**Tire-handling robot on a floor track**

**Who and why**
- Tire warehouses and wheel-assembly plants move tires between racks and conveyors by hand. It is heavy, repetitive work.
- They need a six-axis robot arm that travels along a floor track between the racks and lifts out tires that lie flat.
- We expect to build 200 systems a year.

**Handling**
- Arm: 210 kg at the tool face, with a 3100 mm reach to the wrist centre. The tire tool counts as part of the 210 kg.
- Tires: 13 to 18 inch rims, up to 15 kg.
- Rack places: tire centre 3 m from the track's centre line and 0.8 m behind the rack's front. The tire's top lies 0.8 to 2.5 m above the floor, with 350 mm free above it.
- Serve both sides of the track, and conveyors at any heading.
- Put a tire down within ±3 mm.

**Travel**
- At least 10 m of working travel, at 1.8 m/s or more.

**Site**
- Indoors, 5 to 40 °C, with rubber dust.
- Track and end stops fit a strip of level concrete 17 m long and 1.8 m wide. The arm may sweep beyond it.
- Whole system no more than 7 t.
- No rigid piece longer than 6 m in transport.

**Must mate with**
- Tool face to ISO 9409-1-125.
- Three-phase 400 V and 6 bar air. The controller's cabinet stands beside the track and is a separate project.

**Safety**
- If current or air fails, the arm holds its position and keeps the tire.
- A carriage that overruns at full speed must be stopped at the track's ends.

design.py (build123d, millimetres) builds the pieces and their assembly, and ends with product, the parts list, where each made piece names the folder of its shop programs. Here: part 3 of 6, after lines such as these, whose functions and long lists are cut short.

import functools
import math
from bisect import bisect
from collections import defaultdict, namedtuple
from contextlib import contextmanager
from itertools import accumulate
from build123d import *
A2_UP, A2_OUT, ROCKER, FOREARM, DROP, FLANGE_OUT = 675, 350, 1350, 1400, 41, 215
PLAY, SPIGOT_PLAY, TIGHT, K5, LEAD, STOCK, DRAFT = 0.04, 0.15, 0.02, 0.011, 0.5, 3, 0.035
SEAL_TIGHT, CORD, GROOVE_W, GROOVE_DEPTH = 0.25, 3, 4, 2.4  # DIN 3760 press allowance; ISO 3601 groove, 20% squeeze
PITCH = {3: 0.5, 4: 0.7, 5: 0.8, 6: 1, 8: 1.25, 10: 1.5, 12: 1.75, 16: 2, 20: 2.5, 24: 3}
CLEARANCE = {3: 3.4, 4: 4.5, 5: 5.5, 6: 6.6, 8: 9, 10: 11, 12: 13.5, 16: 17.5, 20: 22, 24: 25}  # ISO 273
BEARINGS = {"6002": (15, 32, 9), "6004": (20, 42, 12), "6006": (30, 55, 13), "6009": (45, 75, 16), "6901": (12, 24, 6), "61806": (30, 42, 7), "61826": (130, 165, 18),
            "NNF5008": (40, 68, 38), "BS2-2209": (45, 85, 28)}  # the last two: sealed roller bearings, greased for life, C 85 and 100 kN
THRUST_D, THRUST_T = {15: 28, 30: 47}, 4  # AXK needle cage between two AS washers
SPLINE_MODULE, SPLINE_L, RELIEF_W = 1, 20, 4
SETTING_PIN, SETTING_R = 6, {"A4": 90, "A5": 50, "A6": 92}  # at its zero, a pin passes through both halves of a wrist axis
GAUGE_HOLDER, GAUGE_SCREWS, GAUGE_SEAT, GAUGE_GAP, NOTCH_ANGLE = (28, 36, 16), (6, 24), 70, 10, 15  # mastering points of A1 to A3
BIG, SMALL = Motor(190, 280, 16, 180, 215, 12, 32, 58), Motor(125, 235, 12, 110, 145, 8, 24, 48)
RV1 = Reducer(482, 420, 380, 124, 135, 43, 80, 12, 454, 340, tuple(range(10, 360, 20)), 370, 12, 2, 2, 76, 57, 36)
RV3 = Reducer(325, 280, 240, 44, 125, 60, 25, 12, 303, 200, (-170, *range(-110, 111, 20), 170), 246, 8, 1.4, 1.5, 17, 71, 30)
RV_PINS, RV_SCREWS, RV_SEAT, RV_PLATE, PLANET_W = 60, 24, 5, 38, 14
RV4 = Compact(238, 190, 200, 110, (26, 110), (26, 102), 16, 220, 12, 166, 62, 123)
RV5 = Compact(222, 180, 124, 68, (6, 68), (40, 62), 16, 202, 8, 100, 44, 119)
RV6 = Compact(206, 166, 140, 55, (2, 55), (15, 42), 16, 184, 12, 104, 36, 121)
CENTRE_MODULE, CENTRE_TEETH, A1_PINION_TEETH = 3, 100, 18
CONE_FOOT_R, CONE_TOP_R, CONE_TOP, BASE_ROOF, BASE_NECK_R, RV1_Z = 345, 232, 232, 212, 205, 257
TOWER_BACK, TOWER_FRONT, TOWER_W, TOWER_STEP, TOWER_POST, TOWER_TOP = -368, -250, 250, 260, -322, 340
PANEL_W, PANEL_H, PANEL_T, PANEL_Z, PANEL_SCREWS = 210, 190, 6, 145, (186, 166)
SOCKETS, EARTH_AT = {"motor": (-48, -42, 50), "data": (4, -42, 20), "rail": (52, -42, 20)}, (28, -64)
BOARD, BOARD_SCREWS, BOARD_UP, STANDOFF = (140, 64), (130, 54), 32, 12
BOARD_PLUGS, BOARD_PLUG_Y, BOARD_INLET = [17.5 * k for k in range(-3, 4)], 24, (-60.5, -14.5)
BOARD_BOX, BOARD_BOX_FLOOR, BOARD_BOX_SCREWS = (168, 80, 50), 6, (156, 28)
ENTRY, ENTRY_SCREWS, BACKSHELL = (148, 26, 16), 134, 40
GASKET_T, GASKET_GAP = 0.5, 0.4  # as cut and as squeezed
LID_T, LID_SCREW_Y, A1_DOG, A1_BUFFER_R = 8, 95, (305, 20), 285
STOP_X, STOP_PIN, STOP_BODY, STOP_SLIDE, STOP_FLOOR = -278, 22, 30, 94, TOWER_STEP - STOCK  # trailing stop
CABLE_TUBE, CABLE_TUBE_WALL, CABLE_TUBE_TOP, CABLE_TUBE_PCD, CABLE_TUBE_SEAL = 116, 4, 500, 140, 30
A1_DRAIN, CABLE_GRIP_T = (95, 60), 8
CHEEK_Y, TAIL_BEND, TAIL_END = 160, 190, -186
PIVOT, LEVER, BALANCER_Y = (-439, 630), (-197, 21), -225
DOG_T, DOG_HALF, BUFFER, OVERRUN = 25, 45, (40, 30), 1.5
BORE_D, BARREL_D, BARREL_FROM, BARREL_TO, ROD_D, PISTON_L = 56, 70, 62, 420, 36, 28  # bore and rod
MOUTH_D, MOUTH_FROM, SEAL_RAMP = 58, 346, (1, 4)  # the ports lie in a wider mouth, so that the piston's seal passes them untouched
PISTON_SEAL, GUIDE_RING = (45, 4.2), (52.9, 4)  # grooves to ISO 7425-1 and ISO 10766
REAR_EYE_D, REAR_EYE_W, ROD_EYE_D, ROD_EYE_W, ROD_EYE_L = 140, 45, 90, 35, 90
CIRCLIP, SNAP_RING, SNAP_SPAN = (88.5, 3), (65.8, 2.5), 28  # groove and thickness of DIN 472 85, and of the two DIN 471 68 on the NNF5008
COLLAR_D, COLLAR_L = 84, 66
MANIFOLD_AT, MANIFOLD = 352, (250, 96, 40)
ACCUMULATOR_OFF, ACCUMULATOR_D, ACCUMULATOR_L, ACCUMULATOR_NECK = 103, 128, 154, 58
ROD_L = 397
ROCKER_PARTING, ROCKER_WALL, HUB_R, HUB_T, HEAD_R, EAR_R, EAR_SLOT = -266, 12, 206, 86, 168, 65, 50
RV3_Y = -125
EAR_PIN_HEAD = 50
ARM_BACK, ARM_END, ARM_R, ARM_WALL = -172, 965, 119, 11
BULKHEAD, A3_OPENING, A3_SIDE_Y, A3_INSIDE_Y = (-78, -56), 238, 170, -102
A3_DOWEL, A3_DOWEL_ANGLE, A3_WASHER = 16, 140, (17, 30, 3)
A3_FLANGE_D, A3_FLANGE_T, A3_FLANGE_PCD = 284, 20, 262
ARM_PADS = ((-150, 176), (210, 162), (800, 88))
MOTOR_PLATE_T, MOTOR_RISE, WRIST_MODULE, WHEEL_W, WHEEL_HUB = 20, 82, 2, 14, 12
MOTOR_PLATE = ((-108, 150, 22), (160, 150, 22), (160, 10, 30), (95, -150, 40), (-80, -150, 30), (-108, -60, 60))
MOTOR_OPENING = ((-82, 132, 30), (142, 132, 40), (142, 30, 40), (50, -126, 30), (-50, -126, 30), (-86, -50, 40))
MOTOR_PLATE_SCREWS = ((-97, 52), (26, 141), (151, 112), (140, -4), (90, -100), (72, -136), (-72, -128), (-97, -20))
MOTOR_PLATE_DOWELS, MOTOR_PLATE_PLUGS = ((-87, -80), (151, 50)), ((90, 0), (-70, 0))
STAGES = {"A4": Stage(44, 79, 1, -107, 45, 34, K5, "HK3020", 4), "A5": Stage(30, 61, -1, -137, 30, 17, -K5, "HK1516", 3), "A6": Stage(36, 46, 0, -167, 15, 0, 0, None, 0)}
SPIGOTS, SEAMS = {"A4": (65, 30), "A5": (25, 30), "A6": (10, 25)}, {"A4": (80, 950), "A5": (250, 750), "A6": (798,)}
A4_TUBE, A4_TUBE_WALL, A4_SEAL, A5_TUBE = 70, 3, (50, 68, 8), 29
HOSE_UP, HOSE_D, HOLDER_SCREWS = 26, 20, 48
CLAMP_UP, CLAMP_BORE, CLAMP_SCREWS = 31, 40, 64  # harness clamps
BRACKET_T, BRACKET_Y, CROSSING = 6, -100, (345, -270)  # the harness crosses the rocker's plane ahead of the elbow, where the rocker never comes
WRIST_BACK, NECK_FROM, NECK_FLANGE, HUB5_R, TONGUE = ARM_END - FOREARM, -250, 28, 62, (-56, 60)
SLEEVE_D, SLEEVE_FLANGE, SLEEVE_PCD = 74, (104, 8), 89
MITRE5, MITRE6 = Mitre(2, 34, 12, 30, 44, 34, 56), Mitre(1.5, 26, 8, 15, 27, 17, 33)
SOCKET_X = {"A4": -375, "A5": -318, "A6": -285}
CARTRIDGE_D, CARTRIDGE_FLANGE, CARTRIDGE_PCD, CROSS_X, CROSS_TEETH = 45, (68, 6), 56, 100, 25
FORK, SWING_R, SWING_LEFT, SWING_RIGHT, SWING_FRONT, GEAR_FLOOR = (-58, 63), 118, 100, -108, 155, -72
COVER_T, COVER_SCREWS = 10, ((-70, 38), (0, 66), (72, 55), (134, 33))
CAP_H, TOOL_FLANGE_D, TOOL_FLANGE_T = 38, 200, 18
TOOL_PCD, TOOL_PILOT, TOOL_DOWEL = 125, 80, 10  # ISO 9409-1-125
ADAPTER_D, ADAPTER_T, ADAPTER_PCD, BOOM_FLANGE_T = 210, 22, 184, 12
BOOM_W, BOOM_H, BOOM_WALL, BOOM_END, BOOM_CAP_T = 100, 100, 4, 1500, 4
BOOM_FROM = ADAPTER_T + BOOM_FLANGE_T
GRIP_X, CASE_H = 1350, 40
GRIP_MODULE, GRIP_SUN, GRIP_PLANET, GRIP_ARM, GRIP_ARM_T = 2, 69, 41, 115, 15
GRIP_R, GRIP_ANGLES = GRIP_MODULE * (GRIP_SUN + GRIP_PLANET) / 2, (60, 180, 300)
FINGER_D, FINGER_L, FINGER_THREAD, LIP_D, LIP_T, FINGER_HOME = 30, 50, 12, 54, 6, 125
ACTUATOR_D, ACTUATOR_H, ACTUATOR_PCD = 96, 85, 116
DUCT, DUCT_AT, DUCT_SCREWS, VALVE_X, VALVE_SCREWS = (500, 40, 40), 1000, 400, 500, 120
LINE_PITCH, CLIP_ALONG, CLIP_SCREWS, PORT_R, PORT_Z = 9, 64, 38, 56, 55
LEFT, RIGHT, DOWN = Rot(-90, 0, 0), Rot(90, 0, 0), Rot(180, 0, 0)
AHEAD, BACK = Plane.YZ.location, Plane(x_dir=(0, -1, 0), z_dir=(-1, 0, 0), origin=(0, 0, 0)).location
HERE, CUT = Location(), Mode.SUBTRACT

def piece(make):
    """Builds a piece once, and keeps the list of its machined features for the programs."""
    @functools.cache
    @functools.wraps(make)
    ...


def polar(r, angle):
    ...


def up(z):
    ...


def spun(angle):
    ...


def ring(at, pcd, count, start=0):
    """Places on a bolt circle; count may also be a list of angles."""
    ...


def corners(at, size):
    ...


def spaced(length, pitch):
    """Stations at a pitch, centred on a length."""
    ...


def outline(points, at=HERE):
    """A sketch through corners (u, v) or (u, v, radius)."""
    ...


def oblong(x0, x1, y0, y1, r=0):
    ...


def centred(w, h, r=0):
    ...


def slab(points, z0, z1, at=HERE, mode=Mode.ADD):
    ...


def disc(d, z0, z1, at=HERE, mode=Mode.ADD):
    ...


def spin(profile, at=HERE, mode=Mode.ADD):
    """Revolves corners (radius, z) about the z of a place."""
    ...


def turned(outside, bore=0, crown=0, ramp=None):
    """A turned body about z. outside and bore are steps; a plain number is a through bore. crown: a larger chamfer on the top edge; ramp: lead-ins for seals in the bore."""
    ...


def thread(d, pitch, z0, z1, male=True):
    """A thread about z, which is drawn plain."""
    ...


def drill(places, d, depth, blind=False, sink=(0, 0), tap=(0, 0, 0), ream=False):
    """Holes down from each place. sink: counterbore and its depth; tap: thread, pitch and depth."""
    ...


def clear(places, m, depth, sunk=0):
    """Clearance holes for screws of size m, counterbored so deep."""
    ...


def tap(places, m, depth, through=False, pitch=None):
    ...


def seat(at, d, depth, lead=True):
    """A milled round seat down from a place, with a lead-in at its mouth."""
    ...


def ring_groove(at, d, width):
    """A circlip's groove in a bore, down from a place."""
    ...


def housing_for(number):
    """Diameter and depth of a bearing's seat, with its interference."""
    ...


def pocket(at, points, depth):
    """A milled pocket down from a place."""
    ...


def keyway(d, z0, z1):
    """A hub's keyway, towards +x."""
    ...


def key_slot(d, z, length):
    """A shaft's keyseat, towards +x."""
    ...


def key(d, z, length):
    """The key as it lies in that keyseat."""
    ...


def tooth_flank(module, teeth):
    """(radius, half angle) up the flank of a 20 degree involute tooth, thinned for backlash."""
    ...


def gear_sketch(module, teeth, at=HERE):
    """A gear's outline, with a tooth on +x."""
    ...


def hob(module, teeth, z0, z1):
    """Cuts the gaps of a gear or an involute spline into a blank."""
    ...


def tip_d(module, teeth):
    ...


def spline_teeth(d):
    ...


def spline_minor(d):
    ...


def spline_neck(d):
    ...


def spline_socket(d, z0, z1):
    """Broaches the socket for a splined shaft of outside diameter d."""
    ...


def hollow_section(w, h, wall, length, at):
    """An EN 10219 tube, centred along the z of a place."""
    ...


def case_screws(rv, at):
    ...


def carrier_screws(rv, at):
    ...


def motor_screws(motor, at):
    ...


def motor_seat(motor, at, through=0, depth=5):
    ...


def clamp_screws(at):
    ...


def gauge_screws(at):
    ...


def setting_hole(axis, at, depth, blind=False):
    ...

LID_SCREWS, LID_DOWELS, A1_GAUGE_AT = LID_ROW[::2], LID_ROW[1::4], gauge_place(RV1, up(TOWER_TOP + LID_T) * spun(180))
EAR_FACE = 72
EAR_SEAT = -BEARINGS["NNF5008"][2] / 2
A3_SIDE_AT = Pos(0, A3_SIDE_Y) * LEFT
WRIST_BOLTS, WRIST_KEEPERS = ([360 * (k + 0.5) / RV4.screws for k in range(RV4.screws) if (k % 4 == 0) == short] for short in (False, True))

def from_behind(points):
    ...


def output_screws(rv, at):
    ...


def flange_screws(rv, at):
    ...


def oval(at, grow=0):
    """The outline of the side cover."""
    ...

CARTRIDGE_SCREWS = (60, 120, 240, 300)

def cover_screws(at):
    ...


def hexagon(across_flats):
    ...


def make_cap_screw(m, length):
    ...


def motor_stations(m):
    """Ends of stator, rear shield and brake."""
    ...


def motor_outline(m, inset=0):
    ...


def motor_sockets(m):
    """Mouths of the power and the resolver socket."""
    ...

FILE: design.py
@piece
def make_motor_housing(m):
    front, rear, shield, _ = motor_stations(m)
    with BuildPart() as p:
        slab(centred(m.side, m.side, m.side // 12), 0, m.flange)
        disc(m.pilot - PLAY, -4, 0)
        slab(motor_outline(m), m.flange, rear)
        slab(motor_outline(m, 1), rear, shield)
        spin([(0, -4), (m.shaft / 2 + 8, -4), (m.shaft / 2 + 8, 3), (m.shaft / 2 + 5, 3), (m.shaft / 2 + 5, 4), (m.shaft + 4, 4), (m.shaft + 4, front - 4), (0.41 * m.side, front - 4), (0.41 * m.side, rear + 4), (m.shaft / 2 + 7, rear + 4),
              (m.shaft / 2 + 7, shield - 16.1), (m.shaft + 4, shield - 16.1), (m.shaft + 4, shield), (0, shield)], mode=CUT)
        clear(motor_screws(m, up(m.flange)), m.screw, m.flange)
    return p.part


@piece
def make_motor_cap(m):
    _, _, shield, brake = motor_stations(m)
    with BuildPart() as p:
        slab(motor_outline(m), shield, brake)
        slab(motor_outline(m, 1), brake, m.length - 12)
        slab(centred(0.62 * m.side, 0.62 * m.side, 12), m.length - 12, m.length)
        with Locations(corners(up(m.length - 12), (0.8 * m.side, 0.5 * m.side))):
            add(make_cap_screw(5, 4))
        for at, d in zip(motor_sockets(m), (28, 22)):
            disc(d, -34, 0, at)
            disc(d - 6, -8, 0, at, CUT)
        disc(0.78 * m.side, shield, m.length - 16, mode=CUT)
    return p.part


@piece
def make_motor_stator(m):
    front, rear, _, _ = motor_stations(m)
    with BuildPart() as p:
        turned((front, 0.72 * m.side, front + 16, 0.82 * m.side, rear - 16, 0.72 * m.side, rear), m.side // 2 + 1)
    return p.part


@piece
def make_motor_rotor(m):
    front, rear, shield, brake = motor_stations(m)
    with BuildPart() as p:
        turned((-m.shaft_l, m.shaft + K5, -6, m.shaft + 6, 18.1, m.shaft + 11, front + 16, m.side // 2, rear - 16, m.shaft + 11, shield - 14.1, m.shaft + 6, brake + 2, 16, m.length - 22))
        key(m.shaft, -m.shaft_l / 2 - 3, m.shaft_l - 14)
    return p.part


# ---------------------------------------------------------------- cycloidal reducers: z = 0 is the carrier's face

def crank_r(rv):
    return rv.module * (rv.sun + rv.planet) / 2


def race_d(rv):
    return (rv.carrier + rv.body) / 2 + 4


def face_seal(rv):
    """Bore of the O-ring that lies inside the carrier's screws."""
    return rv.carrier_pcd - 40


def disc_t(rv):
    return (rv.length - RV_PLATE - 30) / 2 - 3


@piece
def make_pin_housing(rv):
    top = rv.flange_at + rv.flange_t
    with BuildPart() as p:
        turned((2 * RV_SEAT, rv.body, rv.flange_at, rv.flange, top, rv.body - PLAY, rv.length), (2 * RV_SEAT, race_d(rv), RV_PLATE + 1, rv.pin_pcd + 1, rv.length - 31, race_d(rv), rv.length))
        spin(oblong(rv.body / 2 - GROOVE_DEPTH, rv.body / 2, top + 2, top + 2 + GROOVE_W), mode=CUT)
        disc(rv.pin, RV_PLATE + 2, rv.length - 32, ring(HERE, rv.pin_pcd, RV_PINS))
        clear(case_screws(rv, up(top)), rv.screw, rv.flange_t)
        slab([(-2, 0), (1, -3), (1, 3)], rv.flange_at, top, spun(180 if rv is RV1 else NOTCH_ANGLE) * Pos(rv.flange / 2, 0), CUT)  # mastering notch
        if rv is RV1:
            disc(36, rv.flange_at, rv.flange_at + 38, ring(HERE, rv.flange - 4, RV_SCREWS, 180 / RV_SCREWS), CUT)
    return p.part


@piece
def make_carrier(rv):
    with BuildPart() as p:
        turned((0, rv.carrier - PLAY, RV_PLATE), rv.bore)
        turned((rv.length - 30, rv.carrier - PLAY, rv.length - 13, rv.carrier - 50, rv.length), rv.bore)
        disc(rv.crank + 14, RV_PLATE, rv.length - 30, ring(HERE, 2 * crank_r(rv) + 10, 3, 60))
        disc(rv.crank + PLAY, 12, rv.length, ring(HERE, 2 * crank_r(rv), 3), CUT)
        spin(oblong(face_seal(rv) / 2 - 0.5, face_seal(rv) / 2 - 0.5 + GROOVE_W, 0, GROOVE_DEPTH), mode=CUT)
        tap(carrier_screws(rv, DOWN), 16, 32, through=True)
        if rv is RV1:
            disc(14, 0, RV_PLATE, Pos(*polar(*A1_DRAIN)), CUT)
        if rv is RV3:
            disc(A3_DOWEL + TIGHT, 0, A3_DOWEL + 2, ring(HERE, rv.carrier_pcd, 1, A3_DOWEL_ANGLE), CUT)
    return p.part


@piece
def make_cycloid_disc(rv, side):
    r, e, steps, lobes = rv.pin_pcd / 2, side * rv.throw, 10, RV_PINS - 1

    def flank(k):
        t = 360 * k / steps / lobes
        pin, out = Vector(*polar(r, t)) - polar(e, RV_PINS * t), Vector(*polar(r, t)) - polar(e * RV_PINS, RV_PINS * t)
        return pin - out.normalized() * (rv.pin / 2 + 0.25)
    with BuildPart() as p:
        extrude(Face(Wire([Edge.make_spline([flank(n * steps + k) for k in range(steps + 1)]) for n in range(lobes)])), disc_t(rv), dir=(0, 0, 1))
        disc(rv.bore + 6, 0, disc_t(rv), mode=CUT)
        disc(rv.crank + 10 + PLAY, 0, disc_t(rv), ring(HERE, 2 * crank_r(rv), 3), CUT)
        disc(rv.crank + 21, 0, disc_t(rv), ring(HERE, 2 * crank_r(rv) + 10, 3, 60), CUT)
    return p.part


@piece
def make_crank(rv):
    middle = RV_PLATE + 3 + disc_t(rv)
    with BuildPart() as p:
        turned((12.05, rv.crank, rv.length + 2, 20, rv.length + 2 + PLANET_W))
        disc(rv.crank + 10, RV_PLATE + 0.05, middle, Pos(rv.throw, 0))
        disc(rv.crank + 10, middle, rv.length - 30.05, Pos(-rv.throw, 0))
        disc(rv.crank + 18, -0.95, 0.95, [up(z) for z in (RV_PLATE + 1, middle, rv.length - 31)])
    return p.part


@piece
def make_planet(rv):
    with BuildPart() as p:
        extrude(gear_sketch(rv.module, rv.planet), PLANET_W, dir=(0, 0, 1))
        disc(20, 0, PLANET_W, mode=CUT)
    return p.part


CENTRE_Z, CENTRE_W = RV1.length + PLANET_W + 5, 22


@piece
def make_centre_gear():
    (bore, _, width), top = BEARINGS["61826"], CENTRE_Z + CENTRE_W
    with BuildPart() as p:
        extrude(gear_sketch(RV1.module, RV1.sun, up(RV1.length + 0.05)), CENTRE_Z - RV1.length, dir=(0, 0, 1))
        extrude(gear_sketch(CENTRE_MODULE, CENTRE_TEETH, up(CENTRE_Z)), CENTRE_W, dir=(0, 0, 1))
        disc(RV1.bore - PLAY, RV1.length - 28, RV1.length + 1)
        disc(140, top, top + 1)
        disc(bore, top, top + 1 + width)
        disc(CABLE_TUBE + 2, 0, top + 1 + width, mode=CUT)
    return p.part


@piece
def make_wrist_reducer_case(rv):
    (z0, z1), (f0, f1) = rv.case, rv.flange_at
    with BuildPart() as p:
        turned((*((z0, rv.body - PLAY) if z0 < f0 else ()), f0, rv.flange, f1, rv.body - PLAY, z1), (z0, rv.body - 44, z0 + 8, rv.body - 24, z1 - 8, rv.body - 44, z1))
        clear(flange_screws(rv, up(f1)), 8, f1 - f0)
        if rv is not RV5:
            setting_hole("A4" if rv is RV4 else "A6", up(f0) * Rot(0, 180, 0), 10, blind=True)
        if rv is RV4:
            plug_at = Pos(0, -rv.flange / 2, f1 - 13) * RIGHT
            disc(23, -2, 4, plug_at)
            slab(hexagon(8), 0, 4, plug_at, CUT)
            spin(oblong(rv.flange / 2 - 1, rv.flange, (f0 + f1 - 1) / 2, (f0 + f1 + 1) / 2), mode=CUT)  # seam between its halves
    return p.part


@piece
def make_wrist_reducer_carrier(rv, pilot):
    z0, z1 = rv.case
    with BuildPart() as p:
        turned((-3, pilot - PLAY, 0, rv.carrier, z0 - 0.9, rv.body - 44.1, z0 + 8.05, rv.body - 24.1, z1 - 8.05, rv.body - 44.1, z1), (-3, rv.input + 0.1, 22, rv.input + 12.1, z1 - 10, rv.input + 0.1, z1))
        if rv is RV5:
            clear(output_screws(rv, up(z1)), 10, z1, sunk=11)
        else:
            tap(output_screws(rv, DOWN), 10, 20)
        if rv is RV4:
            setting_hole("A4", up(z0), z0)
    return p.part


@piece
def make_wrist_reducer_input(rv):
    cams = (rv.input, 22.05, rv.input + 12, rv.length - 10.05, rv.input)
    with BuildPart() as p:
        if rv is RV4:
            mouth = NECK_FROM - SOCKET_X["A4"]
            turned((4, *cams, mouth), spline_minor(STAGES["A4"].shaft))
            spline_socket(STAGES["A4"].shaft, mouth - SPLINE_L - 2, mouth)
        else:
            g, apex, sense = (MITRE5, -TONGUE[1], 1) if rv is RV5 else (MITRE6, FLANGE_OUT - TOOL_FLANGE_T - CROSS_X, -1)
            tip, shoulder = apex + sense * g.front, apex + sense * g.back
            turned((tip, g.bore, shoulder, *cams, rv.length, 25, rv.length + 6) if rv is RV5 else (4, *cams, rv.length, g.bore + 5, shoulder, g.bore, tip))
            key(g.bore, (tip + shoulder) / 2, g.back - g.front - 4)
    return p.part


# ---------------------------------------------------------------- gears and shafts

def set_screw_at(hub, z):
    return Pos(hub / 2, 0, z) * AHEAD


@piece
def make_gear(module, teeth, width, bore, hub, hub_l, screw=0, play=0):
    """A keyed spur gear; its hub starts at z = 0."""
    with BuildPart() as p:
        turned((*((0, bore + 5.4, 1) if play > 0 else (0,)), hub, hub_l, tip_d(module, teeth), hub_l + width), bore + play)
        keyway(bore, 0, hub_l + width)
        hob(module, teeth, hub_l, hub_l + width)
        if screw:
            tap([set_screw_at(hub, min(hub_l / 2, 20))], screw, (hub - bore) / 2, through=True)
    return p.part


SLEEVE, SLEEVE_L, A1_SLEEVE, A1_SLEEVE_L = 50, 68, 62, 27
KEYWAY_L = 46
MOTOR_BORE = (0, BIG.shaft, KEYWAY_L, 40.5, KEYWAY_L + RELIEF_W, BIG.shaft)  # the slotting tool runs out in the groove


@piece
def make_input_pinion(module, teeth, length, width, sleeve, sleeve_l):
    """A pinion with a blind bore for a large motor's shaft. The lip seal runs on its sleeve, which is wider than the teeth."""
    with BuildPart() as p:
        turned((0, sleeve, sleeve_l, math.floor(module * (teeth - 2.5)), length - width, tip_d(module, teeth), length), (*MOTOR_BORE, BIG.shaft_l, 0, length))
        keyway(BIG.shaft, 0, KEYWAY_L + RELIEF_W / 2)
        hob(module, teeth, length - width, length)
        tap([set_screw_at(sleeve, 20)], 6, (sleeve - BIG.shaft) / 2, through=True)
    return p.part


A3_MOTOR_AT = A3_SIDE_AT * up(A3_FLANGE_T)
COUPLING_L, A3_SHAFT_D, A3_STUB_D, A3_SHAFT_IN, A3_KEY_L = 90, BEARINGS["6006"][0], 24, 34, 25
A3_SHAFT_L = A3_SIDE_Y + A3_FLANGE_T - 6 - COUPLING_L + A3_SHAFT_IN - RV3_Y + RV3.length + PLANET_W + 3


@piece
def make_a3_coupling():
    with BuildPart() as p:
        turned((0, SLEEVE, COUPLING_L), (*MOTOR_BORE, COUPLING_L - A3_SHAFT_IN, A3_STUB_D, COUPLING_L))
        keyway(A3_STUB_D, 0, COUPLING_L)
        keyway(BIG.shaft, 0, KEYWAY_L + RELIEF_W / 2)
        tap([set_screw_at(SLEEVE, 20)], 6, (SLEEVE - BIG.shaft) / 2, through=True)
    return p.part


@piece
def make_a3_input_shaft():
    """It floats in its bearing, and comes out with the motor."""
    teeth_from = A3_SHAFT_L - PLANET_W - 2
    with BuildPart() as p:
        turned((0, A3_STUB_D + TIGHT + K5, A3_SHAFT_IN, A3_SHAFT_D - K5, teeth_from - 16, 21, teeth_from, tip_d(RV3.module, RV3.sun), A3_SHAFT_L))
        key_slot(A3_STUB_D, A3_SHAFT_IN / 2, A3_KEY_L)
        hob(RV3.module, RV3.sun, teeth_from, A3_SHAFT_L)
    return p.part


@piece
def make_a3_motor_flange():
    with BuildPart() as p:
        turned((-8, A3_OPENING - SPIGOT_PLAY, 0, A3_FLANGE_D, A3_FLANGE_T), (-8, 150, 0, 60, A3_FLANGE_T - 5, BIG.pilot, A3_FLANGE_T))
        clear(ring(up(A3_FLANGE_T), A3_FLANGE_PCD, 8, 22.5), 8, A3_FLANGE_T, sunk=9)
        tap(motor_screws(BIG, up(A3_FLANGE_T)), BIG.screw, A3_FLANGE_T + 8, through=True)
    return p.part


def wrist_motor_at(stage):
    """A wrist motor's place across the forearm, left and up from the A4 axis."""
    distance = WRIST_MODULE * (stage.pinion + stage.wheel) / 2
    return (stage.side * math.sqrt(distance ** 2 - MOTOR_RISE ** 2), MOTOR_RISE) if stage.side else (0, -distance)


@piece
def make_motor_plate():
    top = up(MOTOR_PLATE_T)
    with BuildPart() as p:
        slab(from_behind(MOTOR_PLATE), 0, MOTOR_PLATE_T)
        for at in from_behind(map(wrist_motor_at, STAGES.values())):
            motor_seat(SMALL, top * Pos(*at), MOTOR_PLATE_T, 4 + GROOVE_DEPTH)
            seat(top * Pos(*at, -6), 96, MOTOR_PLATE_T - 6, lead=False)
        clear([top * Pos(*at) for at in from_behind(MOTOR_PLATE_SCREWS)], 8, MOTOR_PLATE_T, sunk=9)
        drill([top * Pos(*at) for at in from_behind(MOTOR_PLATE_DOWELS)], 8 + TIGHT, MOTOR_PLATE_T, ream=True)
        tap([top * Pos(*at) for at in from_behind(MOTOR_PLATE_PLUGS)], 18, MOTOR_PLATE_T, through=True, pitch=1.5)
        tap([top], 8, MOTOR_PLATE_T, through=True)
    return p.part

@piece
def make_plate_gasket():
    with BuildPart() as p:
        slab(from_behind(MOTOR_PLATE), 0, GASKET_T)
        slab(from_behind(MOTOR_OPENING), 0, GASKET_T, mode=CUT)
        clear([Pos(*at, GASKET_T) for at in from_behind(MOTOR_PLATE_SCREWS + MOTOR_PLATE_DOWELS)], 8, GASKET_T)
    return p.part


def journal(axis):
    return STAGES[axis].shaft + STAGES[axis].fit


def spigot(axis):
    """Diameter, with its interference, and length."""
    d, length = SPIGOTS[axis]
    return d + round(TIGHT + d / 1500, 2), length


def spline_tip(axis):
    return FOREARM + SOCKET_X[axis] + SPLINE_L


@piece
def make_drive_shaft(axis):
    """The rear length, with the wheel's seat outside and the next shaft's needle bearing and seal inside. In all lengths z runs along the forearm from A3."""
    stage, seam, (plug_d, plug_l) = STAGES[axis], SEAMS[axis][0], spigot(axis)
    outside, bore = (stage.at, journal(axis), seam, plug_d, seam + plug_l), 0
    if stage.needle:
        cup_d, cup_l = housing_for(stage.needle)
        bore = (stage.at, cup_d, stage.at + cup_l + stage.seal, stage.bore, seam + plug_l)
    if axis == "A4":
        shoulder, (steady_d, steady_l) = BULKHEAD[0] + BEARINGS["6009"][2], housing_for("61806")
        outside = (*outside[:2], shoulder, A4_SEAL[0], shoulder + 16, 46, seam - 6, A4_TUBE, *outside[2:])
        bore = (*bore[:-1], seam + plug_l - steady_l - 1, steady_d - 3, seam + plug_l - steady_l, steady_d, seam + plug_l)
    with BuildPart() as p:
        turned(outside, bore)
        key_slot(stage.shaft, stage.at + (WHEEL_HUB + WHEEL_W) / 2, 22)
    return p.part


@piece
def make_drive_tube(axis):
    """The middle length. That of A4 is wide, so that the three shafts, which turn at up to 4400 rpm, first whirl at about 5700; that of A5 holds two needle bearings for A6."""
    (start, end), (d, length), (cup_d, cup_l) = SEAMS[axis], SPIGOTS[axis], housing_for("HK1520-2RS")
    first, last = start + length + 1, end - length - 1
    between = (A4_TUBE - 2 * A4_TUBE_WALL,) if axis == "A4" else (cup_d, first + cup_l, STAGES[axis].bore, last - cup_l, cup_d)
    with BuildPart() as p:
        turned((start, A4_TUBE if axis == "A4" else A5_TUBE, end), (start, d, first, *between, last, d, end))
    return p.part


@piece
def make_spline_end(axis):
    stage, seam, tip, (plug_d, plug_l) = STAGES[axis], SEAMS[axis][-1], spline_tip(axis), spigot(axis)
    d, start, (steady_d, steady_l) = stage.shaft, seam - plug_l, housing_for("61806")
    end = (tip - SPLINE_L - 12, spline_neck(d), tip - SPLINE_L, d, tip)
    with BuildPart() as p:
        if axis == "A4":
            turned((start, plug_d, seam, A4_TUBE, seam + 6, d, *end), (start, steady_d, start + steady_l, steady_d - 3, start + steady_l + 1, stage.bore, tip))
        elif axis == "A5":
            turned((start, plug_d, seam, journal(axis), *end[:3], journal(axis), tip), stage.bore)
        else:
            turned((seam, d - 1, seam + plug_l + 5, d, *end), (seam, SPIGOTS[axis][0], seam + plug_l + 1, 0, tip))
        hob(SPLINE_MODULE, spline_teeth(d), tip - SPLINE_L, tip)
    return p.part


WRIST_HOUSING_L = NECK_FROM - RV4.flange_at[1] - WRIST_BACK


@piece
def make_wrist_housing():
    length = WRIST_HOUSING_L
    with BuildPart() as p:
        turned((-8, RV4.body - SPIGOT_PLAY, 0, 2 * ARM_R, length), (-8, 172, length - 24, RV4.input + 8, length - 20, 85, length - 12, RV4.body, length))
        clear(ring(up(length), RV4.case_pcd, WRIST_BOLTS), 8, length)
        tap(ring(up(length), RV4.case_pcd, WRIST_KEEPERS), 8, 18)
    return p.part


SLEEVE_FROM = NECK_FROM + 10


@piece
def make_neck_sleeve():
    outside, width = housing_for("6006")
    shoulder, end = SLEEVE_FROM + SLEEVE_FLANGE[1], -MITRE5.back - 1
    with BuildPart() as p:
        turned((SLEEVE_FROM, SLEEVE_FLANGE[0], shoulder, SLEEVE_D - PLAY, shoulder + 40, SLEEVE_D - 8, end), (SLEEVE_FROM, outside, SLEEVE_FROM + width, outside - 7, end + 1 - width, outside, end))
        clear(ring(up(shoulder), SLEEVE_PCD, 4, 45), 5, SLEEVE_FLANGE[1])
    return p.part


def mitre_key(g):
    """Middle and length of the key under a mitre gear, from its apex. The A5 shaft ends short, for the thrust bearing."""
    front = g.front + (THRUST_T if g is MITRE5 else 0)
    return (front + g.back) / 2, g.back - front - (2 if g is MITRE5 else 4)


A5_SHAFT_END = -MITRE6.back - THRUST_T


@piece
def make_a5_bevel_shaft():
    g, d, mouth, (cup_d, cup_l) = MITRE5, STAGES["A5"].shaft, SOCKET_X["A5"], housing_for("HK1516")
    relief = mouth + SPLINE_L + 2
    with BuildPart() as p:
        turned((mouth, 38, SLEEVE_FROM, g.bore + K5, A5_SHAFT_END),
               (mouth, spline_minor(d), relief, d + 1, relief + RELIEF_W, spline_minor(d), relief + 8, 22, SLEEVE_FROM, cup_d, SLEEVE_FROM + cup_l, 18, A5_SHAFT_END - cup_l, cup_d, A5_SHAFT_END))
        spline_socket(d, mouth, relief + RELIEF_W / 2)
        key_slot(g.bore, -mitre_key(g)[0], mitre_key(g)[1])
    return p.part


@piece
def make_a6_bevel_shaft():
    g, d, mouth = MITRE6, STAGES["A6"].shaft, SOCKET_X["A6"]
    relief = mouth + SPLINE_L + 2
    with BuildPart() as p:
        turned((mouth, 20, SLEEVE_FROM - 0.2, g.bore, -g.front), (mouth, spline_minor(d), relief, d + 1, relief + RELIEF_W, spline_minor(d), relief + 7, 0, -g.front))
        spline_socket(d, mouth, relief + RELIEF_W / 2)
        key_slot(g.bore, -mitre_key(g)[0], mitre_key(g)[1])
    return p.part


@piece
def make_mitre_gear(g):
    """The apex is the origin, and z points to the hub."""
    r, m, slant = g.module * g.teeth / 2, g.module, math.sqrt(0.5)
    toe, root = 1 - g.face * slant / r, 1.25 * m * slant
    flank = [(rho - r / slant, rho * math.radians(a) - 0.05) for rho, a in tooth_flank(m, g.teeth / slant)]
    flank = [(-1.6 * m, flank[0][1]), *flank[-3:]]
    tooth = [(h, s * t) for s in (-1, 1) for h, t in flank[::-s]]
    with BuildPart() as p:
        spin([((g.bore - TIGHT) / 2, g.front), ((g.bore - TIGHT) / 2, g.back), (g.bore / 2 + 2.5, g.back), (g.bore / 2 + 2.5, g.back - 1), (g.hub / 2, g.back - 1), (g.hub / 2, r + 2 * root),
              (r - 2 * root + 0.2, r + 2 * root), (r - root + 0.1, r + root + 0.1), (toe * (r - root) - 0.1, toe * (r + root) - 0.1), (toe * (r - 2 * root) - 0.2, toe * (r + 2 * root)), (toe * (r - 2 * root) - 0.2, g.front)])
        one = loft([outline([(f * h, f * t) for h, t in tooth], Pos(f * r, 0, f * r) * Rot(0, 45, 0)) for f in (toe, 1)], ruled=True, mode=Mode.PRIVATE)
        with PolarLocations(0, g.teeth):
            add(one)
        keyway(g.bore, g.front, g.back)
    return p.part


CARTRIDGE_TOP = CARTRIDGE_FLANGE[1] - GEAR_FLOOR
CROSS_HUB = 8
CROSS_END = CARTRIDGE_TOP + CROSS_HUB + WHEEL_W


@piece
def make_cartridge():
    outside, width = housing_for("6002")
    nose = MITRE6.back + 1
    with BuildPart() as p:
        turned((nose, CARTRIDGE_D - TIGHT, -GEAR_FLOOR, CARTRIDGE_FLANGE[0], CARTRIDGE_TOP), (nose, outside, MITRE6.back + width, outside - 5, CARTRIDGE_TOP - width, outside, CARTRIDGE_TOP))
        clear(ring(up(CARTRIDGE_TOP), CARTRIDGE_PCD, CARTRIDGE_SCREWS), 4, CARTRIDGE_FLANGE[1])
    return p.part


@piece
def make_cross_shaft():
    with BuildPart() as p:
        turned((MITRE6.front, MITRE6.bore + K5, CROSS_END))
        key_slot(MITRE6.bore, *mitre_key(MITRE6))
        key_slot(MITRE6.bore, CROSS_END - 10, mitre_key(MITRE6)[1])
        tap([up(CROSS_END)], 6, 13)
    return p.part


@piece
def make_idler():
    with BuildPart() as p:
        turned((0, tip_d(WRIST_MODULE, CROSS_TEETH), WHEEL_W), (0, 21, 2, housing_for("6901")[0], WHEEL_W))
        hob(WRIST_MODULE, CROSS_TEETH, 0, WHEEL_W)
    return p.part


IDLER_Z = CARTRIDGE_FLANGE[1] + CROSS_HUB


@piece
def make_idler_pin():
    with BuildPart() as p:
        turned((0, 26, 6, 15, IDLER_Z + 2, BEARINGS["6901"][0] + K5, IDLER_Z + WHEEL_W), 6.2)
    return p.part


@piece
def make_side_cover():
    with BuildPart() as p:
        extrude(oval(HERE), COVER_T)
        clear(cover_screws(up(COVER_T)), 6, COVER_T, sunk=4)
        clear([Pos(-SETTING_R["A5"], 0, COVER_T)], SETTING_PIN, COVER_T)
    return p.part


@piece
def make_a5_cap():
    ledge = RV5.flange_at[1] - RV5.flange_at[0]
    with BuildPart() as p:
        turned((0.5, 2 * SWING_R, CAP_H), (0.5, RV5.flange + 2, ledge, RV5.body, ledge + 8, 32, ledge + 12.2, 0, CAP_H), crown=7)
        clear(flange_screws(RV5, up(CAP_H)), 8, CAP_H - ledge, sunk=9)
    return p.part


def tool_screws(at):
    return ring(at, TOOL_PCD, 12)[1:]


@piece
def make_tool_flange():
    top = up(TOOL_FLANGE_T)
    with BuildPart() as p:
        turned((0, TOOL_FLANGE_D, TOOL_FLANGE_T - 6, 160, TOOL_FLANGE_T), TOOL_PILOT)
        clear(output_screws(RV6, top), 10, TOOL_FLANGE_T, sunk=10.5)
        tap(tool_screws(top), 10, TOOL_FLANGE_T, through=True)
        drill(ring(top, TOOL_PCD, 1), TOOL_DOWEL, TOOL_FLANGE_T, ream=True)
        setting_hole("A6", top * up(-6), TOOL_FLANGE_T - 6)
    return p.part


# ---------------------------------------------------------------- stops and base fittings

A1_BUFFERS = [Pos(A1_BUFFER_R, s * A1_DOG[1], DOG_T / 2) * side for s, side in ((1, LEFT), (-1, RIGHT))]


@piece
def make_dog(rv, screws, reach, half):
    """A stop that is screwed on with so many of a reducer's housing screws."""
    step, inner, outer = 360 / RV_SCREWS, rv.body / 2 + 1, rv.flange / 2 + 3
    spread = step * (screws - 1) / 2 + 6
    with BuildPart() as p:
        disc(2 * outer, 0, DOG_T)
        slab([(0, 0), polar(2 * outer, -spread), polar(2 * outer, spread)], 0, DOG_T, mode=Mode.INTERSECT)
        slab([(inner - 10, -half), (reach, -half, 6), (reach, half, 6), (inner - 10, half)], 0, DOG_T)
        disc(2 * inner, 0, DOG_T, mode=CUT)
        clear(ring(up(DOG_T), rv.case_pcd, spaced(screws * step, step)), rv.screw, DOG_T)
        if rv is RV1:
            tap(A1_BUFFERS[:1], 10, 2 * half, through=True)
    return p.part


@piece
def make_trailing_stop():
    """It stops A1 at jogging speed, behind the controller's limits; after a crash, pin and buffers are renewed."""
    with BuildPart() as p:
        turned((-9, STOP_PIN - 0.1, 0, STOP_BODY, TOWER_TOP - STOP_FLOOR - 0.2, STOP_PIN - 0.1, TOWER_TOP - STOP_FLOOR + LID_T - 1))
    return p.part


@piece
def make_tower_lid():
    with BuildPart() as p:
        slab(oblong(TOWER_BACK + 4, TOWER_FRONT, 4 - TOWER_W / 2, TOWER_W / 2 - 4, 12), 0, LID_T)
        slab(centred(STOP_PIN + 0.2, 2 * STOP_SLIDE + STOP_PIN + 0.2, STOP_PIN / 2), 0, LID_T, Pos(STOP_X, 0), CUT)
        clear([up(LID_T - TOWER_TOP) * at for at in LID_SCREWS], 10, LID_T)
        drill([up(LID_T - TOWER_TOP) * at for at in LID_DOWELS], 10, LID_T, ream=True)
        tap(gauge_screws(up(-TOWER_TOP) * A1_GAUGE_AT * spun(180)), 4, LID_T, through=True)
    return p.part


@piece
def make_gauge_holder():
    """It is set when the arm is calibrated, and its screws are sealed."""
    length, width, height = GAUGE_HOLDER
    with BuildPart() as p:
        slab(centred(length, width), 0, height)
        clear(gauge_screws(up(height)), 4, height, sunk=4)
        tap([Pos(length / 2, 0, height / 2) * AHEAD], 8, length, through=True, pitch=1)
    return p.part


@piece
def make_gauge_cartridge():
    """With the cap off, a dial gauge pushes the pin into the notch; drawn as one, with the pin drawn back"""
    with BuildPart() as p:
        turned((1 - GAUGE_HOLDER[0] - GAUGE_GAP, 3, -GAUGE_HOLDER[0], 8, 0, 12, 18))
        slab(hexagon(12), 0, 5)
        thread(8, 1, 0, -GAUGE_HOLDER[0])
    return p.part


@piece
def make_cable_tube():
    with BuildPart() as p:
        turned((-8, CABLE_TUBE_PCD + 18, 0, CABLE_TUBE - 0.1, CABLE_TUBE_SEAL - 1.5, CABLE_TUBE - 3, CABLE_TUBE_SEAL + 1.5, CABLE_TUBE - 0.1, CABLE_TUBE_TOP - BASE_ROOF), CABLE_TUBE - 2 * CABLE_TUBE_WALL)
        clear(ring(up(-8) * DOWN, CABLE_TUBE_PCD, 4), 6, 8)
    return p.part


@piece
def make_panel():
    with BuildPart() as p:
        slab(centred(PANEL_W, PANEL_H, 10), 0, PANEL_T)
        clear(corners(up(PANEL_T), PANEL_SCREWS), 6, PANEL_T)
        for u, v, d in SOCKETS.values():
            tap([Pos(u, v, PANEL_T)], d, PANEL_T, through=True, pitch=1.5)
        tap([Pos(*EARTH_AT, PANEL_T)], 6, PANEL_T, through=True)
        tap(corners(Pos(0, BOARD_UP, PANEL_T), BOARD_SCREWS), 3, PANEL_T, through=True)
        clear(corners(Pos(0, BOARD_UP, PANEL_T), BOARD_BOX_SCREWS), 4, PANEL_T)
    return p.part


BOARD_ROOM = centred(BOARD[0] + 6, BOARD[1] + 6, 8.5)
ENTRY_AT, INLET_AT = Pos(0, -BOARD_PLUG_Y) * DOWN, Pos(BOARD_INLET[0], -BOARD_INLET[1]) * DOWN


@piece
def make_board_box():
    """Shuts the resolver board in against the panel, and screens it from the motor leads."""
    length, width, height = BOARD_BOX
    with BuildPart() as p:
        slab(centred(length, width), 0, height)
        pocket(up(height), BOARD_ROOM, height - BOARD_BOX_FLOOR)
        tap(corners(up(height), BOARD_BOX_SCREWS), 4, 12)
        pocket(ENTRY_AT, centred(ENTRY_SCREWS - 14, 14, 5.5), BOARD_BOX_FLOOR + 1)
        tap(ring(ENTRY_AT, ENTRY_SCREWS, 2), 4, BOARD_BOX_FLOOR, through=True)
        tap([INLET_AT], 12, BOARD_BOX_FLOOR, through=True, pitch=1.5)
    return p.part


@piece
def make_box_gasket():
    with BuildPart() as p:
        slab(centred(*BOARD_BOX[:2], 2), 0, GASKET_T)
        slab(BOARD_ROOM, 0, GASKET_T, mode=CUT)
        clear(corners(up(GASKET_T), BOARD_BOX_SCREWS), 4, GASKET_T)
    return p.part


@piece
def make_cable_entry():
    with BuildPart() as p:
        slab(centred(*ENTRY[:2], 6), 0, ENTRY[2])
        disc(6, 0, ENTRY[2], [Pos(x, 0) for x in BOARD_PLUGS], CUT)
        clear(ring(up(ENTRY[2]), ENTRY_SCREWS, 2), 4, ENTRY[2])
    return p.part


@piece
def make_cable_grip():
    """Sits in the foot of the cable tube and holds each lead, so that A1 twists them only above it."""
    with BuildPart() as p:
        disc(CABLE_TUBE - 2 * CABLE_TUBE_WALL + 1, 0, CABLE_GRIP_T)
        for d, x, y in TUBE_WAYS.values():
            disc(d, 0, CABLE_GRIP_T, Pos(x, y), CUT)
    return p.part


@piece
def make_socket(d):
    with BuildPart() as p:
        turned((-BACKSHELL, d - 3, -14, d, 0, d + 10, 5, d + 4, 30), (-BACKSHELL, 0, 18, d - 2, 30))
        thread(d, 1.5, 0, -14)
    return p.part


@piece
def make_board():
    with BuildPart() as p:
        slab(centred(*BOARD), 0, 1.6)
        disc(3.2, 0, 1.6, corners(HERE, BOARD_SCREWS), CUT)
    return p.part


@piece
def make_standoff():
    with BuildPart() as p:
        slab(hexagon(5.5), 0, STANDOFF)
        disc(3, -5, 0)
        thread(3, PITCH[3], 0, -5)
        tap([up(STANDOFF)], 3, 8)
    return p.part


@piece
def make_holder(bore, height, pitch, m):
    """A clamp in two halves for a hose or a bundle that runs along x; drawn as one"""
    with BuildPart() as p:
        slab(centred(32, pitch + 16, 6), 0, 6)
        slab(centred(24, 18), 6, height)
        disc(bore + 9, -12, 12, up(height) * AHEAD)
        disc(bore, -12, 12, up(height) * AHEAD, CUT)
        clear(ring(up(6), pitch, 2, 90), m, 6)
    return p.part


HOSE_HOLDERS = [(x, top + under) for (x, top), under in zip(ARM_PADS, (BRACKET_T, BRACKET_T, 0))]
# From the pads that they lie on: the harness clamps of the rear and the front bracket
BRACKET_CLAMPS = {"Rear": [Pos(0, BRACKET_Y, BRACKET_T)], "Front": [Pos(0, BRACKET_Y, BRACKET_T), Pos(CROSSING[0] - ARM_PADS[1][0], CROSSING[1], BRACKET_T) * spun(90)]}


@piece
def make_harness_bracket(which):
    x, y, half = CROSSING[0] - ARM_PADS[1][0], CROSSING[1], CLAMP_SCREWS / 2 + 10
    arm = [(x - half, BRACKET_Y - half, 30), (x - half, y - 18, 8), (x + half, y - 18, 8), (x + half, BRACKET_Y - half, 60)] if which == "Front" else [(20, BRACKET_Y - half, 8)]
    with BuildPart() as p:
        slab([(20, 40, 8), (-20, 40, 8), (-20, BRACKET_Y - half, 8), *arm], 0, BRACKET_T)
        clear(ring(up(BRACKET_T), HOLDER_SCREWS, 2, 90), 8, BRACKET_T)
        tap([at for clamp in BRACKET_CLAMPS[which] for at in clamp_screws(clamp)], 6, BRACKET_T, through=True)
    return p.part


# ---------------------------------------------------------------- balancer: z runs from the rear eye along the rod

GLAND_THREAD, GLAND_L, GLAND_HEAD, ROD_THREAD = 62, 46, 14, 24
PISTON_GROOVES = [(3, *GUIDE_RING), ((PISTON_L - PISTON_SEAL[1]) / 2, *PISTON_SEAL), (PISTON_L - 3 - GUIDE_RING[1], *GUIDE_RING)]
BREATHER_AT = spun(180) * Pos(BARREL_D / 2, 0, BARREL_FROM + 15) * AHEAD
SPACER_T = TAIL_END - BALANCER_Y - BEARINGS["BS2-2209"][2] / 2


@piece
def make_rear_eye():
    """z points to the carousel. The bearing lies between a shoulder and a circlip."""
    outside, width = housing_for("BS2-2209")
    shoulder = (REAR_EYE_W - width) / 2
    with BuildPart() as p:
        disc(REAR_EYE_D, 0, REAR_EYE_W)
        slab(oblong(BARREL_FROM, REAR_EYE_D, -REAR_EYE_D, REAR_EYE_D), 0, REAR_EYE_W, mode=CUT)
        seat(up(REAR_EYE_W), outside, REAR_EYE_W - shoulder)
        seat(up(shoulder), 77, 3, lead=False)
        seat(up(shoulder - 3), 66, shoulder - 3, lead=False)
        ring_groove(up(shoulder + width + CIRCLIP[1] + 0.15), CIRCLIP[0], CIRCLIP[1] + 0.15)
    return p.part


@piece
def make_barrel_cap():
    with BuildPart() as p:
        turned((0, BARREL_D, 8, BORE_D - 0.1, 12))
    return p.part


@piece
def make_barrel():
    with BuildPart() as p:
        turned((BARREL_FROM + 8, BARREL_D, BARREL_TO), (BARREL_FROM + 8, BORE_D, MOUTH_FROM, MOUTH_D, BARREL_TO - 26, GLAND_THREAD, BARREL_TO), ramp=SEAL_RAMP)
        thread(GLAND_THREAD, 1.5, BARREL_TO, BARREL_TO - 22, male=False)
        drill([spun(a) * Pos(BARREL_D / 2, 0, MANIFOLD_AT) * AHEAD for a in (0, 180)], 10, 8)
        tap([BREATHER_AT], 5, 8, through=True)
    return p.part


@piece
def make_barrel_collar():
    with BuildPart() as p:
        turned((0, COLLAR_D - 4, 6, COLLAR_D + 8, 26, COLLAR_D, COLLAR_L), BARREL_D + 0.2)
    return p.part


@piece
def make_manifold():
    length, width, t = MANIFOLD
    half = [(length / 2, -23, 6), (length / 2, 23, 6), (55, 23, 12), (22, width / 2, 20)]
    with BuildPart() as p:
        slab([(s * u, s * v, r) for s in (1, -1) for u, v, r in [(22, -width / 2, 20), (55, -23, 12), *half]], 0, t)
        seat(up(t), BARREL_D + 0.1, t)
        tap(ring(up(t), 2 * ACCUMULATOR_OFF, 2), 20, 15, pitch=1.5)
        drill([spun(a) * Pos(length / 2, 0, t / 2) * AHEAD for a in (0, 180)], 10.5, (length - BARREL_D) / 2 + 1, tap=(12, 1.5, 11))
        tap([GAUGE_AT], 10, 19, through=True, pitch=1)
    return p.part


GAUGE_AT = Pos(72, 23, MANIFOLD[2] / 2) * LEFT


@piece
def make_accumulator():
    r, half, top = ACCUMULATOR_D / 2, ACCUMULATOR_L / 2, ACCUMULATOR_NECK + ACCUMULATOR_L
    with BuildPart() as p:
        with BuildSketch(Plane.XZ):
            with Locations((0, top - half)):
                Ellipse(r, half + 11)
                Rectangle(r + 1, ACCUMULATOR_L, align=(Align.MIN, Align.CENTER), mode=Mode.INTERSECT)
                Ellipse(r - 10, half - 12, mode=CUT)
        revolve(axis=Axis.Z)
        disc(20, -12, 0)
        slab(hexagon(36), 0, ACCUMULATOR_NECK - 18)
        disc(34, ACCUMULATOR_NECK - 18, ACCUMULATOR_NECK)
        slab(hexagon(27), top, top + 12)  # cap of the gas valve
        disc(8, -12, top - half, mode=CUT)
        thread(20, 1.5, 0, -12)
    return p.part


@piece
def make_gauge():
    with BuildPart() as p:
        turned((-10, 10, 0, 16, 12, 50, 34))
        thread(10, 1, 0, -10)
    return p.part


@piece
def make_gland():
    land, groove = MOUTH_D - 0.06, MOUTH_D - 2 * GROOVE_DEPTH
    with BuildPart() as p:
        turned((-GLAND_L, land, 6 - GLAND_L, groove, 11.5 - GLAND_L, land, -20, GLAND_THREAD, -4, GLAND_THREAD - 2.5, 0, BARREL_D - 2, GLAND_HEAD),
               (-GLAND_L, ROD_D + 8, 8 - GLAND_L, ROD_D + 0.06, GLAND_HEAD - 5, ROD_D + 8, GLAND_HEAD))
        thread(GLAND_THREAD, 1.5, -20, -4)
        drill(ring(up(GLAND_HEAD), 56, 2), 5, 6, blind=True)  # for a pin spanner
    return p.part


@piece
def make_piston():
    land = BORE_D - 0.3
    with BuildPart() as p:
        turned((0, land, *(size for z, d, width in PISTON_GROOVES for size in (z, d, z + width, land)), PISTON_L))
        tap([up(PISTON_L)], ROD_THREAD, PISTON_L, through=True, pitch=1.5)
        drill(ring(DOWN, 40, 2), 5, 5, blind=True)
    return p.part


@piece
def make_rod():
    with BuildPart() as p:
        turned((-PISTON_L, ROD_THREAD, -4, ROD_THREAD - 2.5, 0, ROD_D, ROD_L, ROD_THREAD - 2.5, ROD_L + 4, ROD_THREAD, ROD_L + 32))
        thread(ROD_THREAD, 1.5, -PISTON_L, -4)
        thread(ROD_THREAD, 1.5, ROD_L + 32, ROD_L + 4)
    return p.part


@piece
def make_rod_eye():
    """The bearing's two snap rings lie in the recesses."""
    recess = (ROD_EYE_W - SNAP_SPAN) / 2
    with BuildPart() as p:
        disc(ROD_EYE_D, 0, ROD_EYE_W)
        slab(oblong(-ROD_EYE_L, 0, -22, 22), 0, ROD_EYE_W)
        fillet(p.edges().filter_by(Axis.Z).filter_by_position(Axis.X, -ROD_EYE_D / 2, 0), 12)
        for at in (up(ROD_EYE_W), DOWN):
            seat(at, 86, recess, lead=False)
        seat(up(ROD_EYE_W - recess), housing_for("NNF5008")[0], ROD_EYE_W - recess)
        tap([Pos(-ROD_EYE_L, 0, ROD_EYE_W / 2) * BACK], ROD_THREAD, 36, pitch=1.5)
    return p.part


@piece
def make_rear_pin():
    bore, _, width = BEARINGS["BS2-2209"]
    with BuildPart() as p:
        turned((-49, bore - TIGHT, SPACER_T + width, 57, SPACER_T + width + 10), CLEARANCE[16])
    return p.part


@piece
def make_rear_spacer():
    with BuildPart() as p:
        turned((0, 57, SPACER_T), BEARINGS["BS2-2209"][0] + 0.2)
    return p.part


@piece
def make_ear_pin():
    """Its screw clamps the bearing's inner ring against the pad in the rocker's slot."""
    tip = EAR_SEAT - 22
    with BuildPart() as p:
        turned((tip, 30 - TIGHT, EAR_SEAT + 0.5, BEARINGS["NNF5008"][0] + K5, -EAR_SEAT, EAR_PIN_HEAD - 2, EAR_SLOT / 2, EAR_PIN_HEAD - TIGHT, EAR_FACE), (tip, CLEARANCE[12], EAR_FACE - 13, 20, EAR_FACE))
    return p.part


# ---------------------------------------------------------------- gripper

GRIP_PAD, GRIP_PAD_SCREWS, GRIP_LID_T, GEAR_ROOM = (130, 76, 15), (100, 44), 16, 22
GRIP_OUTLINE = [(*polar(2 * GRIP_R + 2, a), 56) for a in GRIP_ANGLES]
GRIP_PCD, GRIP_SCREWS = 190, [a + s * 40 for a in GRIP_ANGLES for s in (-1, 1)]
BOOM_SIDE, BOOM_UNDER = Pos(0, BOOM_W / 2, -18) * LEFT, up(-BOOM_H / 2) * DOWN
GRIP_DOWELS = (0, 120)
# The lines come down the case's side and reach the actuator between two arms, where neither swings.
PORT_ANGLE, CLIP_AT = 270, spun(240) * Pos(GRIP_R + 1, CLIP_ALONG, CASE_H - 10) * AHEAD
SENSOR_AT = Pos(GRIP_X - 280, 0, BOOM_H / 2)  # it looks down through the boom at the tire's wall


@piece
def make_adapter():
    top = up(ADAPTER_T)
    with BuildPart() as p:
        turned((-6, TOOL_PILOT - 2 * PLAY, 0, ADAPTER_D, ADAPTER_T, 59.7, ADAPTER_T + 5), 40)
        clear(tool_screws(top), 10, ADAPTER_T, sunk=11)
        drill(ring(top, TOOL_PCD, 1), TOOL_DOWEL + TIGHT, ADAPTER_T, ream=True)
        tap(ring(top, ADAPTER_PCD, 8, 22.5), 10, ADAPTER_T, through=True)
        clear([Pos(0, SETTING_R["A6"], ADAPTER_T)], SETTING_PIN + 2, ADAPTER_T)
    return p.part


@piece
def make_boom_flange():
    with BuildPart() as p:
        disc(ADAPTER_D, 0, BOOM_FLANGE_T)
        disc(60, 0, BOOM_FLANGE_T, mode=CUT)
        clear(ring(up(BOOM_FLANGE_T), ADAPTER_PCD, 8, 22.5), 10, BOOM_FLANGE_T)
        clear([Pos(0, SETTING_R["A6"], BOOM_FLANGE_T)], SETTING_PIN + 2, BOOM_FLANGE_T)
    return p.part


@piece
def make_boom():
    with BuildPart() as p:
        hollow_section(BOOM_W, BOOM_H, BOOM_WALL, BOOM_END - BOOM_FROM, Pos((BOOM_FROM + BOOM_END) / 2, 0) * AHEAD)
        tap(ring(Pos(DUCT_AT, 0) * BOOM_SIDE, DUCT_SCREWS, 2) + ring(Pos(VALVE_X, 0) * BOOM_UNDER, VALVE_SCREWS, 2), 4, BOOM_WALL, through=True)
        tap([SENSOR_AT], 18, BOOM_WALL, through=True, pitch=1)
        drill([SENSOR_AT * up(-BOOM_H) * DOWN], 19, BOOM_WALL)
    return p.part


@piece
def make_boom_cap():
    with BuildPart() as p:
        slab(centred(BOOM_W - 2, BOOM_H - 2, 2 * BOOM_WALL), 0, BOOM_CAP_T)
    return p.part


@piece
def make_boom_pad():
    with BuildPart() as p:
        slab(centred(*GRIP_PAD[:2], 8), 0, GRIP_PAD[2])
        tap(corners(up(GRIP_PAD[2]), GRIP_PAD_SCREWS), 8, GRIP_PAD[2], through=True)
    return p.part


@piece
def make_duct():
    length, w, h = DUCT
    with BuildPart() as p:
        hollow_section(w, h, 2, length, up(h / 2) * AHEAD)
        drill(ring(up(h), DUCT_SCREWS, 2), 12, 2)
        clear(ring(DOWN, DUCT_SCREWS, 2), 4, 2)
    return p.part


@piece
def make_valve():
    with BuildPart() as p:
        slab(centred(VALVE_SCREWS + 16, 30, 4), 0, 4)
        slab(centred(VALVE_SCREWS - 16, 44, 4), 4, 38)
        clear(ring(up(4), VALVE_SCREWS, 2), 4, 4)
    return p.part


@piece
def make_grip_lid():
    top = up(GRIP_LID_T)
    with BuildPart() as p:
        slab(GRIP_OUTLINE, 0, GRIP_LID_T)
        for at in ring(top, 2 * GRIP_R, GRIP_ANGLES):
            seat(at, *BEARINGS["6004"][1:])  # H7: the floating bearing slides in
            seat(at * up(-BEARINGS["6004"][2]), 34, 1, lead=False)
        clear(corners(top, GRIP_PAD_SCREWS), 8, GRIP_LID_T, sunk=9)
        tap(ring(top, GRIP_PCD, GRIP_SCREWS), 8, GRIP_LID_T, through=True)
        drill(ring(top, GRIP_PCD, GRIP_DOWELS), 6, GRIP_LID_T, ream=True)
    return p.part


@piece
def make_grip_case():
    top = up(CASE_H)
    with BuildPart() as p:
        slab(GRIP_OUTLINE, 0, CASE_H)
        seat(top, tip_d(GRIP_MODULE, GRIP_SUN) + 6, GEAR_ROOM, lead=False)
        seat(top * up(-GEAR_ROOM), 50, CASE_H - GEAR_ROOM)
        for at in ring(top, 2 * GRIP_R, GRIP_ANGLES):
            seat(at, tip_d(GRIP_MODULE, GRIP_PLANET) + 6, GEAR_ROOM, lead=False)
            seat(at * up(-GEAR_ROOM), *housing_for("6004"))
            seat(at * up(-GEAR_ROOM - BEARINGS["6004"][2]), 34, CASE_H - GEAR_ROOM - BEARINGS["6004"][2], lead=False)
        clear(ring(top, GRIP_PCD, GRIP_SCREWS), 8, CASE_H)
        tap(ring(top * up(-GEAR_ROOM), ACTUATOR_PCD, 4, 45), 6, CASE_H - GEAR_ROOM, through=True)
        drill(ring(top, GRIP_PCD, [-a for a in GRIP_DOWELS]), 6 + TIGHT, 15, blind=True, ream=True)
        tap(ring(top * DOWN * CLIP_AT, CLIP_SCREWS, 2), 4, 9)
    return p.part


@piece
def make_tube_clip():
    with BuildPart() as p:
        slab(centred(CLIP_SCREWS + 10, 16, 3), 0, 13)
        disc(6, -8, 8, [Pos(k * LINE_PITCH, 0, 7) * LEFT for k in (-1, 0, 1)], CUT)
        clear(ring(up(13), CLIP_SCREWS, 2), 4, 13)
    return p.part


@piece
def make_actuator_body():
    with BuildPart() as p:
        turned((-5, 50 - PLAY, 0, ACTUATOR_PCD + 16, 8, ACTUATOR_D, ACTUATOR_H), (-5, 25.06, 12, 76.1, ACTUATOR_H - 14, 0, ACTUATOR_H))
        slab(oblong(ACTUATOR_D / 2 - 6, PORT_R, -2 * LINE_PITCH, 2 * LINE_PITCH, 3), PORT_Z - 10, PORT_Z + 10, spun(PORT_ANGLE))
        clear(ring(up(8), ACTUATOR_PCD, 4, 45), 6, 8)
    return p.part


@piece
def make_actuator_shaft():
    with BuildPart() as p:
        turned((2 - CASE_H, 20 + TIGHT, GEAR_ROOM - CASE_H, 25, 12.05, 76, ACTUATOR_H - 14.05))
        key(20, 12 - CASE_H, 16)
    return p.part


@piece
def make_arm_shaft():
    width = BEARINGS["6004"][2]
    with BuildPart() as p:
        turned((-width, 20 + K5, GEAR_ROOM + width, 26, CASE_H + 10, 19.8, CASE_H + 10 + GRIP_ARM_T))
        key_slot(20, 12, 16)
    return p.part

@piece
def make_grip_arm():
    with BuildPart() as p:
        slab(oblong(-20, GRIP_ARM + 20, -20, 20, 19), 0, GRIP_ARM_T)
        disc(20, 0, GRIP_ARM_T, mode=CUT)
        tap([Pos(GRIP_ARM, 0, GRIP_ARM_T)], FINGER_THREAD, GRIP_ARM_T, through=True)
    return p.part
